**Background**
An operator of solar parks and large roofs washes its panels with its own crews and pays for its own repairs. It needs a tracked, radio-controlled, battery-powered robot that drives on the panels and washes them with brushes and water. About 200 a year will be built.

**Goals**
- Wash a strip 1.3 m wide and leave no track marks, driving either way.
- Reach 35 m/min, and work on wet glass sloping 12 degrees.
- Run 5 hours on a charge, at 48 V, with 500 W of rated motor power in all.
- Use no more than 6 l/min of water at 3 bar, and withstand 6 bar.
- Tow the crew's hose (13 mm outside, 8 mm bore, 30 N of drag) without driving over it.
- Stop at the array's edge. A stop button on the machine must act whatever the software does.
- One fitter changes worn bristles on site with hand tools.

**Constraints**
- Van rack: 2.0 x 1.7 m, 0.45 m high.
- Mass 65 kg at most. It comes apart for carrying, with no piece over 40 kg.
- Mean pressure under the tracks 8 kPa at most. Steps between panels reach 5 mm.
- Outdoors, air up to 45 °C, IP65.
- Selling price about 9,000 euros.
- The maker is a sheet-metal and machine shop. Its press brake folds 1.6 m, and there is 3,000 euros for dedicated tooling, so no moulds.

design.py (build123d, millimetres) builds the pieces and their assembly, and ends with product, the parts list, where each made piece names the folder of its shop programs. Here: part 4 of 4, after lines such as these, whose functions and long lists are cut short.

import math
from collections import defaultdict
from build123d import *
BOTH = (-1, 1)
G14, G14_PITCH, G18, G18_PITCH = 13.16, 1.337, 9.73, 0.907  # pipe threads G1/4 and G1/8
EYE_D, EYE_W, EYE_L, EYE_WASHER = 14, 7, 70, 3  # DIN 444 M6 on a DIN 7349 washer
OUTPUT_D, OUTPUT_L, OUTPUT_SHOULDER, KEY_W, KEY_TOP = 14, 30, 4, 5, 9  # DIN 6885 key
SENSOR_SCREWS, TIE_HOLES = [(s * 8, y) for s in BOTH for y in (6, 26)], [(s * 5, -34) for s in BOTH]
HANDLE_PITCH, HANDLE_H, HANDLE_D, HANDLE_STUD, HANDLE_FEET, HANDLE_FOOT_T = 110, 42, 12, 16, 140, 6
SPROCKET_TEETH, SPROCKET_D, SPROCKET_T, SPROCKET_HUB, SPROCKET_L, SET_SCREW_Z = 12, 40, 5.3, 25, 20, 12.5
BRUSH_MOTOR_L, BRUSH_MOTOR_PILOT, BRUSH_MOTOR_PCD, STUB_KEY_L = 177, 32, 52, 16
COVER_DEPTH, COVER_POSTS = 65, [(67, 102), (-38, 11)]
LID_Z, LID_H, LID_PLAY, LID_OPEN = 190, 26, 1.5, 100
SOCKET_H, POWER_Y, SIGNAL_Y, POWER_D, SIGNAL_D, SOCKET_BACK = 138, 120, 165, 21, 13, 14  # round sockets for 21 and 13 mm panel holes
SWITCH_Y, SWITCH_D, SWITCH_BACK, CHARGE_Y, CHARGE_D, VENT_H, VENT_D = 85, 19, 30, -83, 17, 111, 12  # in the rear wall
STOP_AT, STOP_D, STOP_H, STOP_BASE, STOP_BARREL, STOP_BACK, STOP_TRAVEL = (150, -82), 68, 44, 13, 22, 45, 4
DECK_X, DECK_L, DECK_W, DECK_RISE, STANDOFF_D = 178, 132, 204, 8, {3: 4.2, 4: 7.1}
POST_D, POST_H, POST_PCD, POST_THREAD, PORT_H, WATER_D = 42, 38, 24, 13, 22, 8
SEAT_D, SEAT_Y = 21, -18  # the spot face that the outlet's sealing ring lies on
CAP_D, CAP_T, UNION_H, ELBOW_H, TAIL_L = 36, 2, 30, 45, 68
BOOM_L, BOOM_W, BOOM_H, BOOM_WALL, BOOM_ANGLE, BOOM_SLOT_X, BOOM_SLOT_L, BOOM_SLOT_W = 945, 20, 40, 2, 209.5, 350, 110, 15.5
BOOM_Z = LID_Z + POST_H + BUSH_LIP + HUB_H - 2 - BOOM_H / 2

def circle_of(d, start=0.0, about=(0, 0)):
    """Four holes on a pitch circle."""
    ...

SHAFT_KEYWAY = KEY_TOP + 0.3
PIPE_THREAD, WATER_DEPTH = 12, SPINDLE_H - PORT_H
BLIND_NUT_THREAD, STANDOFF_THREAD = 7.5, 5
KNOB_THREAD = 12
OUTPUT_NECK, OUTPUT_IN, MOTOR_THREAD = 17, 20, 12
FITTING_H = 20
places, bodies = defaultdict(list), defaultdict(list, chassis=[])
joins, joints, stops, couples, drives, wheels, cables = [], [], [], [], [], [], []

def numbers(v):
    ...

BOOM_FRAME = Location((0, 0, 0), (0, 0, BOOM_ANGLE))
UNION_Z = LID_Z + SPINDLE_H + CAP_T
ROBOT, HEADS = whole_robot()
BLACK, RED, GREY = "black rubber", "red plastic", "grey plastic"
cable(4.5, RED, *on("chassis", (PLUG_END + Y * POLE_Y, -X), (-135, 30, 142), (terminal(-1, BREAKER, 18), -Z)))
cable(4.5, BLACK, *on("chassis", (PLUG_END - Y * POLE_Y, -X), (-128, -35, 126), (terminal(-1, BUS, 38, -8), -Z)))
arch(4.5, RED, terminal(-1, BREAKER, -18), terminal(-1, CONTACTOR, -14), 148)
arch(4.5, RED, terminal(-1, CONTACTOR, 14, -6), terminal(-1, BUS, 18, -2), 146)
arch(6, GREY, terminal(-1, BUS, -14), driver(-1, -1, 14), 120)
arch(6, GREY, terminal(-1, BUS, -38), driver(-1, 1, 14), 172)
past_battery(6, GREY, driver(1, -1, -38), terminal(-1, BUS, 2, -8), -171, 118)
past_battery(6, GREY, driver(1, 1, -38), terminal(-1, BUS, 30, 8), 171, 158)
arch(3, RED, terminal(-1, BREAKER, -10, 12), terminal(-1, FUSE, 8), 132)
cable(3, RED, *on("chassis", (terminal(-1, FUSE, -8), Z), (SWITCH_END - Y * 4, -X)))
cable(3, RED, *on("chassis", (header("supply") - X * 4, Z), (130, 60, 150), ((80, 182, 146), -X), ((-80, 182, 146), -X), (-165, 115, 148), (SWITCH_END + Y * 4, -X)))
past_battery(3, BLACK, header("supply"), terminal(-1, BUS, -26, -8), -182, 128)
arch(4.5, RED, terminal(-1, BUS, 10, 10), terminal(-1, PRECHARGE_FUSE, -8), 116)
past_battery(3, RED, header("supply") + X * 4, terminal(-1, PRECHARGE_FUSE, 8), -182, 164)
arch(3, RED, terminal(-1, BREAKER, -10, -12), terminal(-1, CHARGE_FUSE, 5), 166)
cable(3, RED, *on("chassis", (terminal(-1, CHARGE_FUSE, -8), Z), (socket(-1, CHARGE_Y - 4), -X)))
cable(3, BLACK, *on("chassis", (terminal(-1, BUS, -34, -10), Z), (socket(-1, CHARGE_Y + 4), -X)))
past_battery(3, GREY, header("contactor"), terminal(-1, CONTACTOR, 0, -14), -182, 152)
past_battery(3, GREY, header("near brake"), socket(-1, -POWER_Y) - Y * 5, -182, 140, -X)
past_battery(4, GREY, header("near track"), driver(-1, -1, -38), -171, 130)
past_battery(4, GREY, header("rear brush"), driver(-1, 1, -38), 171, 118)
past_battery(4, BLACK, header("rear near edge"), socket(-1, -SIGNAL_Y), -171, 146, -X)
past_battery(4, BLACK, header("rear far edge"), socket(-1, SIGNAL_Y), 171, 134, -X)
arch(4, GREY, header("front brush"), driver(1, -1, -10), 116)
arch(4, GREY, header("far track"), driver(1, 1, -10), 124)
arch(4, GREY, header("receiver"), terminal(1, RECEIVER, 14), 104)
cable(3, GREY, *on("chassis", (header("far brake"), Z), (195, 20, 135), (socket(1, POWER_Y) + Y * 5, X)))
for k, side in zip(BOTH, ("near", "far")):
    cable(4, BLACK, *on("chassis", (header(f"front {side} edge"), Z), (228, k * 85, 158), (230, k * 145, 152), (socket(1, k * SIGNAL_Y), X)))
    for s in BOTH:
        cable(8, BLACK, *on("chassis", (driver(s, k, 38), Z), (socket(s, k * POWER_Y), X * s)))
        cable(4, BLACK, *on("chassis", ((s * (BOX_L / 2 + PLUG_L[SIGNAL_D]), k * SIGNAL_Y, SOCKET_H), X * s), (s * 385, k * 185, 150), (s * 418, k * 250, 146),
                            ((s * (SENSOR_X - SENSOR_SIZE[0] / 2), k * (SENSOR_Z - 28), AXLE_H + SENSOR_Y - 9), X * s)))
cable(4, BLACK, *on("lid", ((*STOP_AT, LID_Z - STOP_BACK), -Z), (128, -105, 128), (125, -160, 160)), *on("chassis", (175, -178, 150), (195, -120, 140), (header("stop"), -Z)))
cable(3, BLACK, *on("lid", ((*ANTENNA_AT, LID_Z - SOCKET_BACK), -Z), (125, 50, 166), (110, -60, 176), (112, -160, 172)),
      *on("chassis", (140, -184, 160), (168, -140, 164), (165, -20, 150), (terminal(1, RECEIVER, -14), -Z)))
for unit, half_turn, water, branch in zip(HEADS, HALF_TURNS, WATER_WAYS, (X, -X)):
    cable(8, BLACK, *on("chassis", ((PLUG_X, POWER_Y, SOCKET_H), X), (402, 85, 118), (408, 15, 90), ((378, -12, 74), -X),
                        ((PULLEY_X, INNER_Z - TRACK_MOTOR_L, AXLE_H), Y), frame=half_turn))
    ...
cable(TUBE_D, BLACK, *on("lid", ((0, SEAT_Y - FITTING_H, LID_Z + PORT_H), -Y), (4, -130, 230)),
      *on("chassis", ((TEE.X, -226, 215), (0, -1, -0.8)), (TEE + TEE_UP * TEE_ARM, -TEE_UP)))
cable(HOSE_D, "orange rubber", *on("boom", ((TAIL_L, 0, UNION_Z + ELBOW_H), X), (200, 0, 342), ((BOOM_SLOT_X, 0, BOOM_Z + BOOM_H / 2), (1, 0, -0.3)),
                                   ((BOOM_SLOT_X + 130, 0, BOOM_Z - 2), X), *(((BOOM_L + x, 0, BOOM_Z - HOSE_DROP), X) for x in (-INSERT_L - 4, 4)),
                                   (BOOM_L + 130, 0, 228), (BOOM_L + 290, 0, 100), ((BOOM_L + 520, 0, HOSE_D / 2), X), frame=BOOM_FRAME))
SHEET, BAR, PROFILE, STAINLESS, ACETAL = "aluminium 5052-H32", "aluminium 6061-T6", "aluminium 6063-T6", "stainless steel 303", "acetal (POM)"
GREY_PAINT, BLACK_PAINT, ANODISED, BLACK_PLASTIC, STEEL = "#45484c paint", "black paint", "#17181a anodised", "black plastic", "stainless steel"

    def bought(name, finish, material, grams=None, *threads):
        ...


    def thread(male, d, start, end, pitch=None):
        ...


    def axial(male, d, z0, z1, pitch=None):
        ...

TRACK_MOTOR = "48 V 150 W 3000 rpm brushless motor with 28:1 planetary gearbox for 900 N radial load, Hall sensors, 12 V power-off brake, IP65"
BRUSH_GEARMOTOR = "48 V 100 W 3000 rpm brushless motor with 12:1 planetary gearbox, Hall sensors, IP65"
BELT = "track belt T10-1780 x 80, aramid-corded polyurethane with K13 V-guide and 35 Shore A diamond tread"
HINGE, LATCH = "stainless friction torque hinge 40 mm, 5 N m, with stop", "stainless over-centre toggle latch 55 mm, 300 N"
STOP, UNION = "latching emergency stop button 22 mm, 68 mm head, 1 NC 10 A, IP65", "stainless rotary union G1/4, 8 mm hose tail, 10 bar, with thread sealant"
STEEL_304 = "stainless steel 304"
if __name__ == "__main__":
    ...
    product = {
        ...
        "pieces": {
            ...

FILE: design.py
            "Sealed nut": bought("blind self-clinching nut M4", STEEL, STEEL_304, None, axial(False, 4, -1.4, BLIND_NUT_THREAD)),
            "Sealed standoff": bought("blind self-clinching standoff M4x8", STEEL, STEEL_304, None, axial(False, 4, DECK_RISE, DECK_RISE - STANDOFF_THREAD)),
            "Eye bolt": bought("eye bolt DIN 444 LB M6x70, threaded to the eye", STEEL, STEEL_304, None, thread(True, 6, (-EYE_D, 0, 0), (-EYE_L, 0, 0))),
            "Cover post": bought("hexagon spacer M5x65, male-female", "aluminium", BAR, None, axial(True, 5, 0, -6), axial(False, 5, COVER_DEPTH, COVER_DEPTH - 12)),
            "Track motor": bought(TRACK_MOTOR, "#6a6e72 paint", BAR, 2150),
            "Track motor output": bought(TRACK_MOTOR, "steel", "steel C45", 100, axial(False, 5, OUTPUT_L, OUTPUT_L - MOTOR_THREAD)),
            "Brush motor": bought(BRUSH_GEARMOTOR, BLACK_PAINT, BAR, 1450,
                                  *(thread(False, 5, (x, y, 0), (x, y, -MOTOR_THREAD)) for x, y in circle_of(BRUSH_MOTOR_PCD))),
            "Brush motor output": bought(BRUSH_GEARMOTOR, "steel", "steel C45", 100),
            "Track belt": bought(BELT, "#e4e2d8 plastic", "TPU", 590),
            "Track tread": bought(BELT, BLACK, "rubber NR", 600),
            "Sprocket": bought("stainless sprocket 06B-1, 12 teeth, finished bore 14 with keyway", STEEL, STEEL_304, 65,
                               thread(False, 4, (SPROCKET_HUB / 2, 0, SET_SCREW_Z), (SHAFT_KEYWAY, 0, SET_SCREW_Z))),
            "Chain": bought("stainless roller chain 06B-1, 34 links", STEEL, STEEL_304, 130),
            "Bristle segment": bought("roller brush segment 130 x 130, 0.25 mm nylon bristles, 30 mm square bore", "#1c2733 plastic", "nylon bristle", 115),
            "Grommet": bought("rubber sleeve grommet 16/12 for a 21.5 mm wall", BLACK, "rubber EPDM"),
            "Cable clip": bought("screw-down P-clip for 8 mm cable", BLACK_PLASTIC, "PA6"),
            "Tee clip": bought("screw-down pipe clip 18 mm", BLACK_PLASTIC, "PA6"),
            "Slot liner": bought("rubber edge trim for 2 mm sheet, 240 mm long", BLACK, "rubber EPDM"),
            "Box handle": bought("nylon bow handle 110 mm, studs M5x16", BLACK_PLASTIC, "PA6-GF30", 40,
                                 *(thread(True, 5, (s * HANDLE_PITCH / 2, 0, 0), (s * HANDLE_PITCH / 2, 0, -HANDLE_STUD)) for s in BOTH)),
            "Head handle": bought("nylon bow handle 110 mm, with feet for two M5 screws at 140", BLACK_PLASTIC, "PA6-GF30", 40),
            **{name: spec for kind, d, poles, grams in (("Power", POWER_D, "3 poles 15 A and 9 signal poles", 30), ("Signal", SIGNAL_D, "4 poles, 5 A", 12)) for name, spec in (
                (f"{kind} socket", bought(f"keyed panel socket {d} mm, {poles}, IP68, with gasket", "nickel", "PA6", grams, axial(True, d, 0, -SOCKET_BACK, 1), axial(True, d + 2, 3, 14, 1))),
                (f"{kind} socket nut", bought(f"socket lock nut M{d}x1", BLACK_PLASTIC, "PA6", None, axial(False, d, 0, 4, 1))),
                (f"{kind} plug", bought(f"keyed cable plug {d} mm, {poles}, IP68", BLACK_PLASTIC, "PA6", grams, axial(False, d + 2, 4, 14, 1))))},
            "Edge sensor": bought("ultrasonic distance sensor 5 V, 30 to 4500 mm, IP67", BLACK_PLASTIC, "ABS", 45,
                                  *(thread(False, 3, (x, y, 0), (x, y, -8)) for x, y in SENSOR_SCREWS)),
            "Power switch": bought("latching push switch 19 mm, 60 V DC 3 A, IP67, with gasket", STEEL, STEEL_304, 25, axial(True, SWITCH_D, 0, -SWITCH_BACK, 1)),
            "Power switch nut": bought("panel nut M19x1", STEEL, STEEL_304, None, axial(False, SWITCH_D, 0, 3, 1)),
            "Charge socket": bought("keyed panel socket 17 mm for the 54.6 V charger, 2 poles 10 A, IP68, with gasket", "nickel", "PA6", 18,
                                    axial(True, CHARGE_D, 0, -SOCKET_BACK, 1), axial(True, CHARGE_D + 2, 3, 14, 1)),
            "Charge socket nut": bought("socket lock nut M17x1", BLACK_PLASTIC, "PA6", None, axial(False, CHARGE_D, 0, 4, 1)),
            "Charge cap": bought("screw cap for a 17 mm socket, IP68", BLACK_PLASTIC, "PA6", None, axial(False, CHARGE_D + 2, 4, 14, 1)),
            "Vent": bought("membrane vent M12x1.5, IP68, with gasket", BLACK_PLASTIC, "PA6", None, axial(True, VENT_D, 0, -10, 1.5)),
            "Boom lock": bought("stainless knurled thumb screw DIN 464 M5x12", "blackened steel", STEEL_304, None, axial(True, 5, 0, -KNOB_THREAD)),
            "Hinge base": bought(HINGE, "blackened steel", STEEL_304),
            "Hinge leaf": bought(HINGE, "blackened steel", STEEL_304),
            "Latch base": bought(LATCH, STEEL, STEEL_304, 12),
            "Latch lever": bought(LATCH, STEEL, STEEL_304, 16),
            "Latch keeper": bought("stainless catch plate 20 mm", STEEL, STEEL_304),
            "Stop button": bought(STOP, BLACK_PLASTIC, "PA6", 55, axial(True, STOP_BARREL, 0, -STOP_BACK, 1)),
            "Stop button cap": bought(STOP, "#e81e24 plastic", "PC", 25),
            "Stop button nut": bought("panel nut M22x1", BLACK_PLASTIC, "PA6", None, axial(False, STOP_BARREL, 0, 6, 1)),
            "Antenna": bought("puck antenna 2.4 GHz, M12 stud, IP67", BLACK_PLASTIC, "ASA", 35, axial(True, 12, 0, -SOCKET_BACK)),
            "Battery": bought("lithium-ion battery pack 48 V 25 Ah, 13S, with protection board and thermistor", "#2a4f8f plastic", "PC-ABS V0", 7500),
            "Battery plug": bought("keyed single-pole battery plug, 45 A", RED, "PC", 8),
            "Motor driver": bought("brushless motor driver 48 V 15 A, Hall inputs, enable input, current limit", ANODISED, PROFILE, 230),
            "Receiver": bought("two-way radio control receiver 2.4 GHz, 5 V, S.BUS output, serial telemetry input, fail-safe", BLACK_PLASTIC, "ABS", 25),
            "Breaker": bought("DC circuit breaker and isolator 60 V 30 A, surface mount", BLACK_PLASTIC, "bakelite", 110),
            "Fuse holder": bought("covered fuse holder with 2 A 58 V blade fuse", BLACK_PLASTIC, "PA6-GF30 V0", 12),
            "Charge fuse holder": bought("covered fuse holder with 7.5 A 58 V blade fuse", BLACK_PLASTIC, "PA6-GF30 V0", 12),
            "Contactor": bought("DC contactor 60 V 50 A, coil 12 V 0.3 A", "grey plastic", "PBT-GF30 V0", 160),
            "Terminal block": bought("covered two-pole distribution block 60 V 60 A", BLACK_PLASTIC, "PA6-GF30 V0", 90),
            "Post fitting": bought("push-in fitting G1/4 for 10 mm tube, with sealing ring", "blackened steel", STEEL_304, 25, axial(True, G14, 0, -8, G14_PITCH)),
            "Pipe fitting": bought("push-in fitting G1/8 for 10 mm tube, with sealant", STEEL, STEEL_304, 20, axial(True, G18, 0, -5, G18_PITCH)),
            "Nozzle": bought("stainless flat fan nozzle M5, 120 degrees, 0.4 l/min at 3 bar, with sealant", STEEL, STEEL_304, None, axial(True, 5, 0, -5)),
            "Rotary union": bought(UNION, "blackened steel", STEEL_304, None, axial(True, G14, 0, -PIPE_THREAD, G14_PITCH)),
            "Rotary union elbow": bought(UNION, STEEL, STEEL_304, 70),
            "Tube tee": bought("push-in tee for 10 mm tube", BLACK_PLASTIC, ACETAL),
        },
        "bodies": dict(bodies),
        "joins": joins,
        "joints": joints,
        "stops": stops,
        "couples": couples,
        "drives": drives,
        "rolls": {"along": [1, 0, 0], "wheels": wheels, "driven_by": "near drive"},
        "tools": [{"on": "Boom-1", "at": numbers((BOOM_FRAME * Pos(BOOM_L, 0, BOOM_Z)).position), "payload_kg": 2}],  # the hanging length of filled hose
        "cables": cables,
        "order": ROBOT.steps,
        "show": [{"move": {"front head": 8, "rear head": 8, "boom": -30}, "seconds": 1},
                 {"move": {"front head": 0, "rear head": 0, "front brush": 720, "rear brush": 720}, "seconds": 1},
                 {"move": {"near drive": 900, "far drive": 900, "front brush": 4320, "rear brush": 4320, "boom": 40}, "seconds": 2.5, "steady": True},
                 {"move": {"near drive": 180, "far drive": 180, "front brush": 7200, "rear brush": 7200, "boom": -160}, "seconds": 2, "steady": True}],
        # 500 W is the four motors' rating. In cleaning the brushes draw about 55 W each, the tracks 37 W each and the controls 22 W:
        # 205 W, or 5 hours from 85% of the 1,200 Wh pack
        "spec": {"size": [1520, 1512, 350], "grams": 52000, "volts": 48, "watts": 500, "ip": 65, "run_hours": 5,
                 "loads": [{"on": "Boom-1", "newtons": 30, "way": [0, 0, -1], "at": numbers((BOOM_FRAME * Pos(BOOM_L, 0, BOOM_Z)).position)}],
                 "flows": [{"of": "water", "bar": 6, "bore": 6, "in": numbers((BOOM_FRAME * Pos(TAIL_L - 2, 0, UNION_Z + ELBOW_H)).position),
                            "out": [0, 2 + SEAT_Y - FITTING_H, LID_Z + PORT_H]}]},
    }
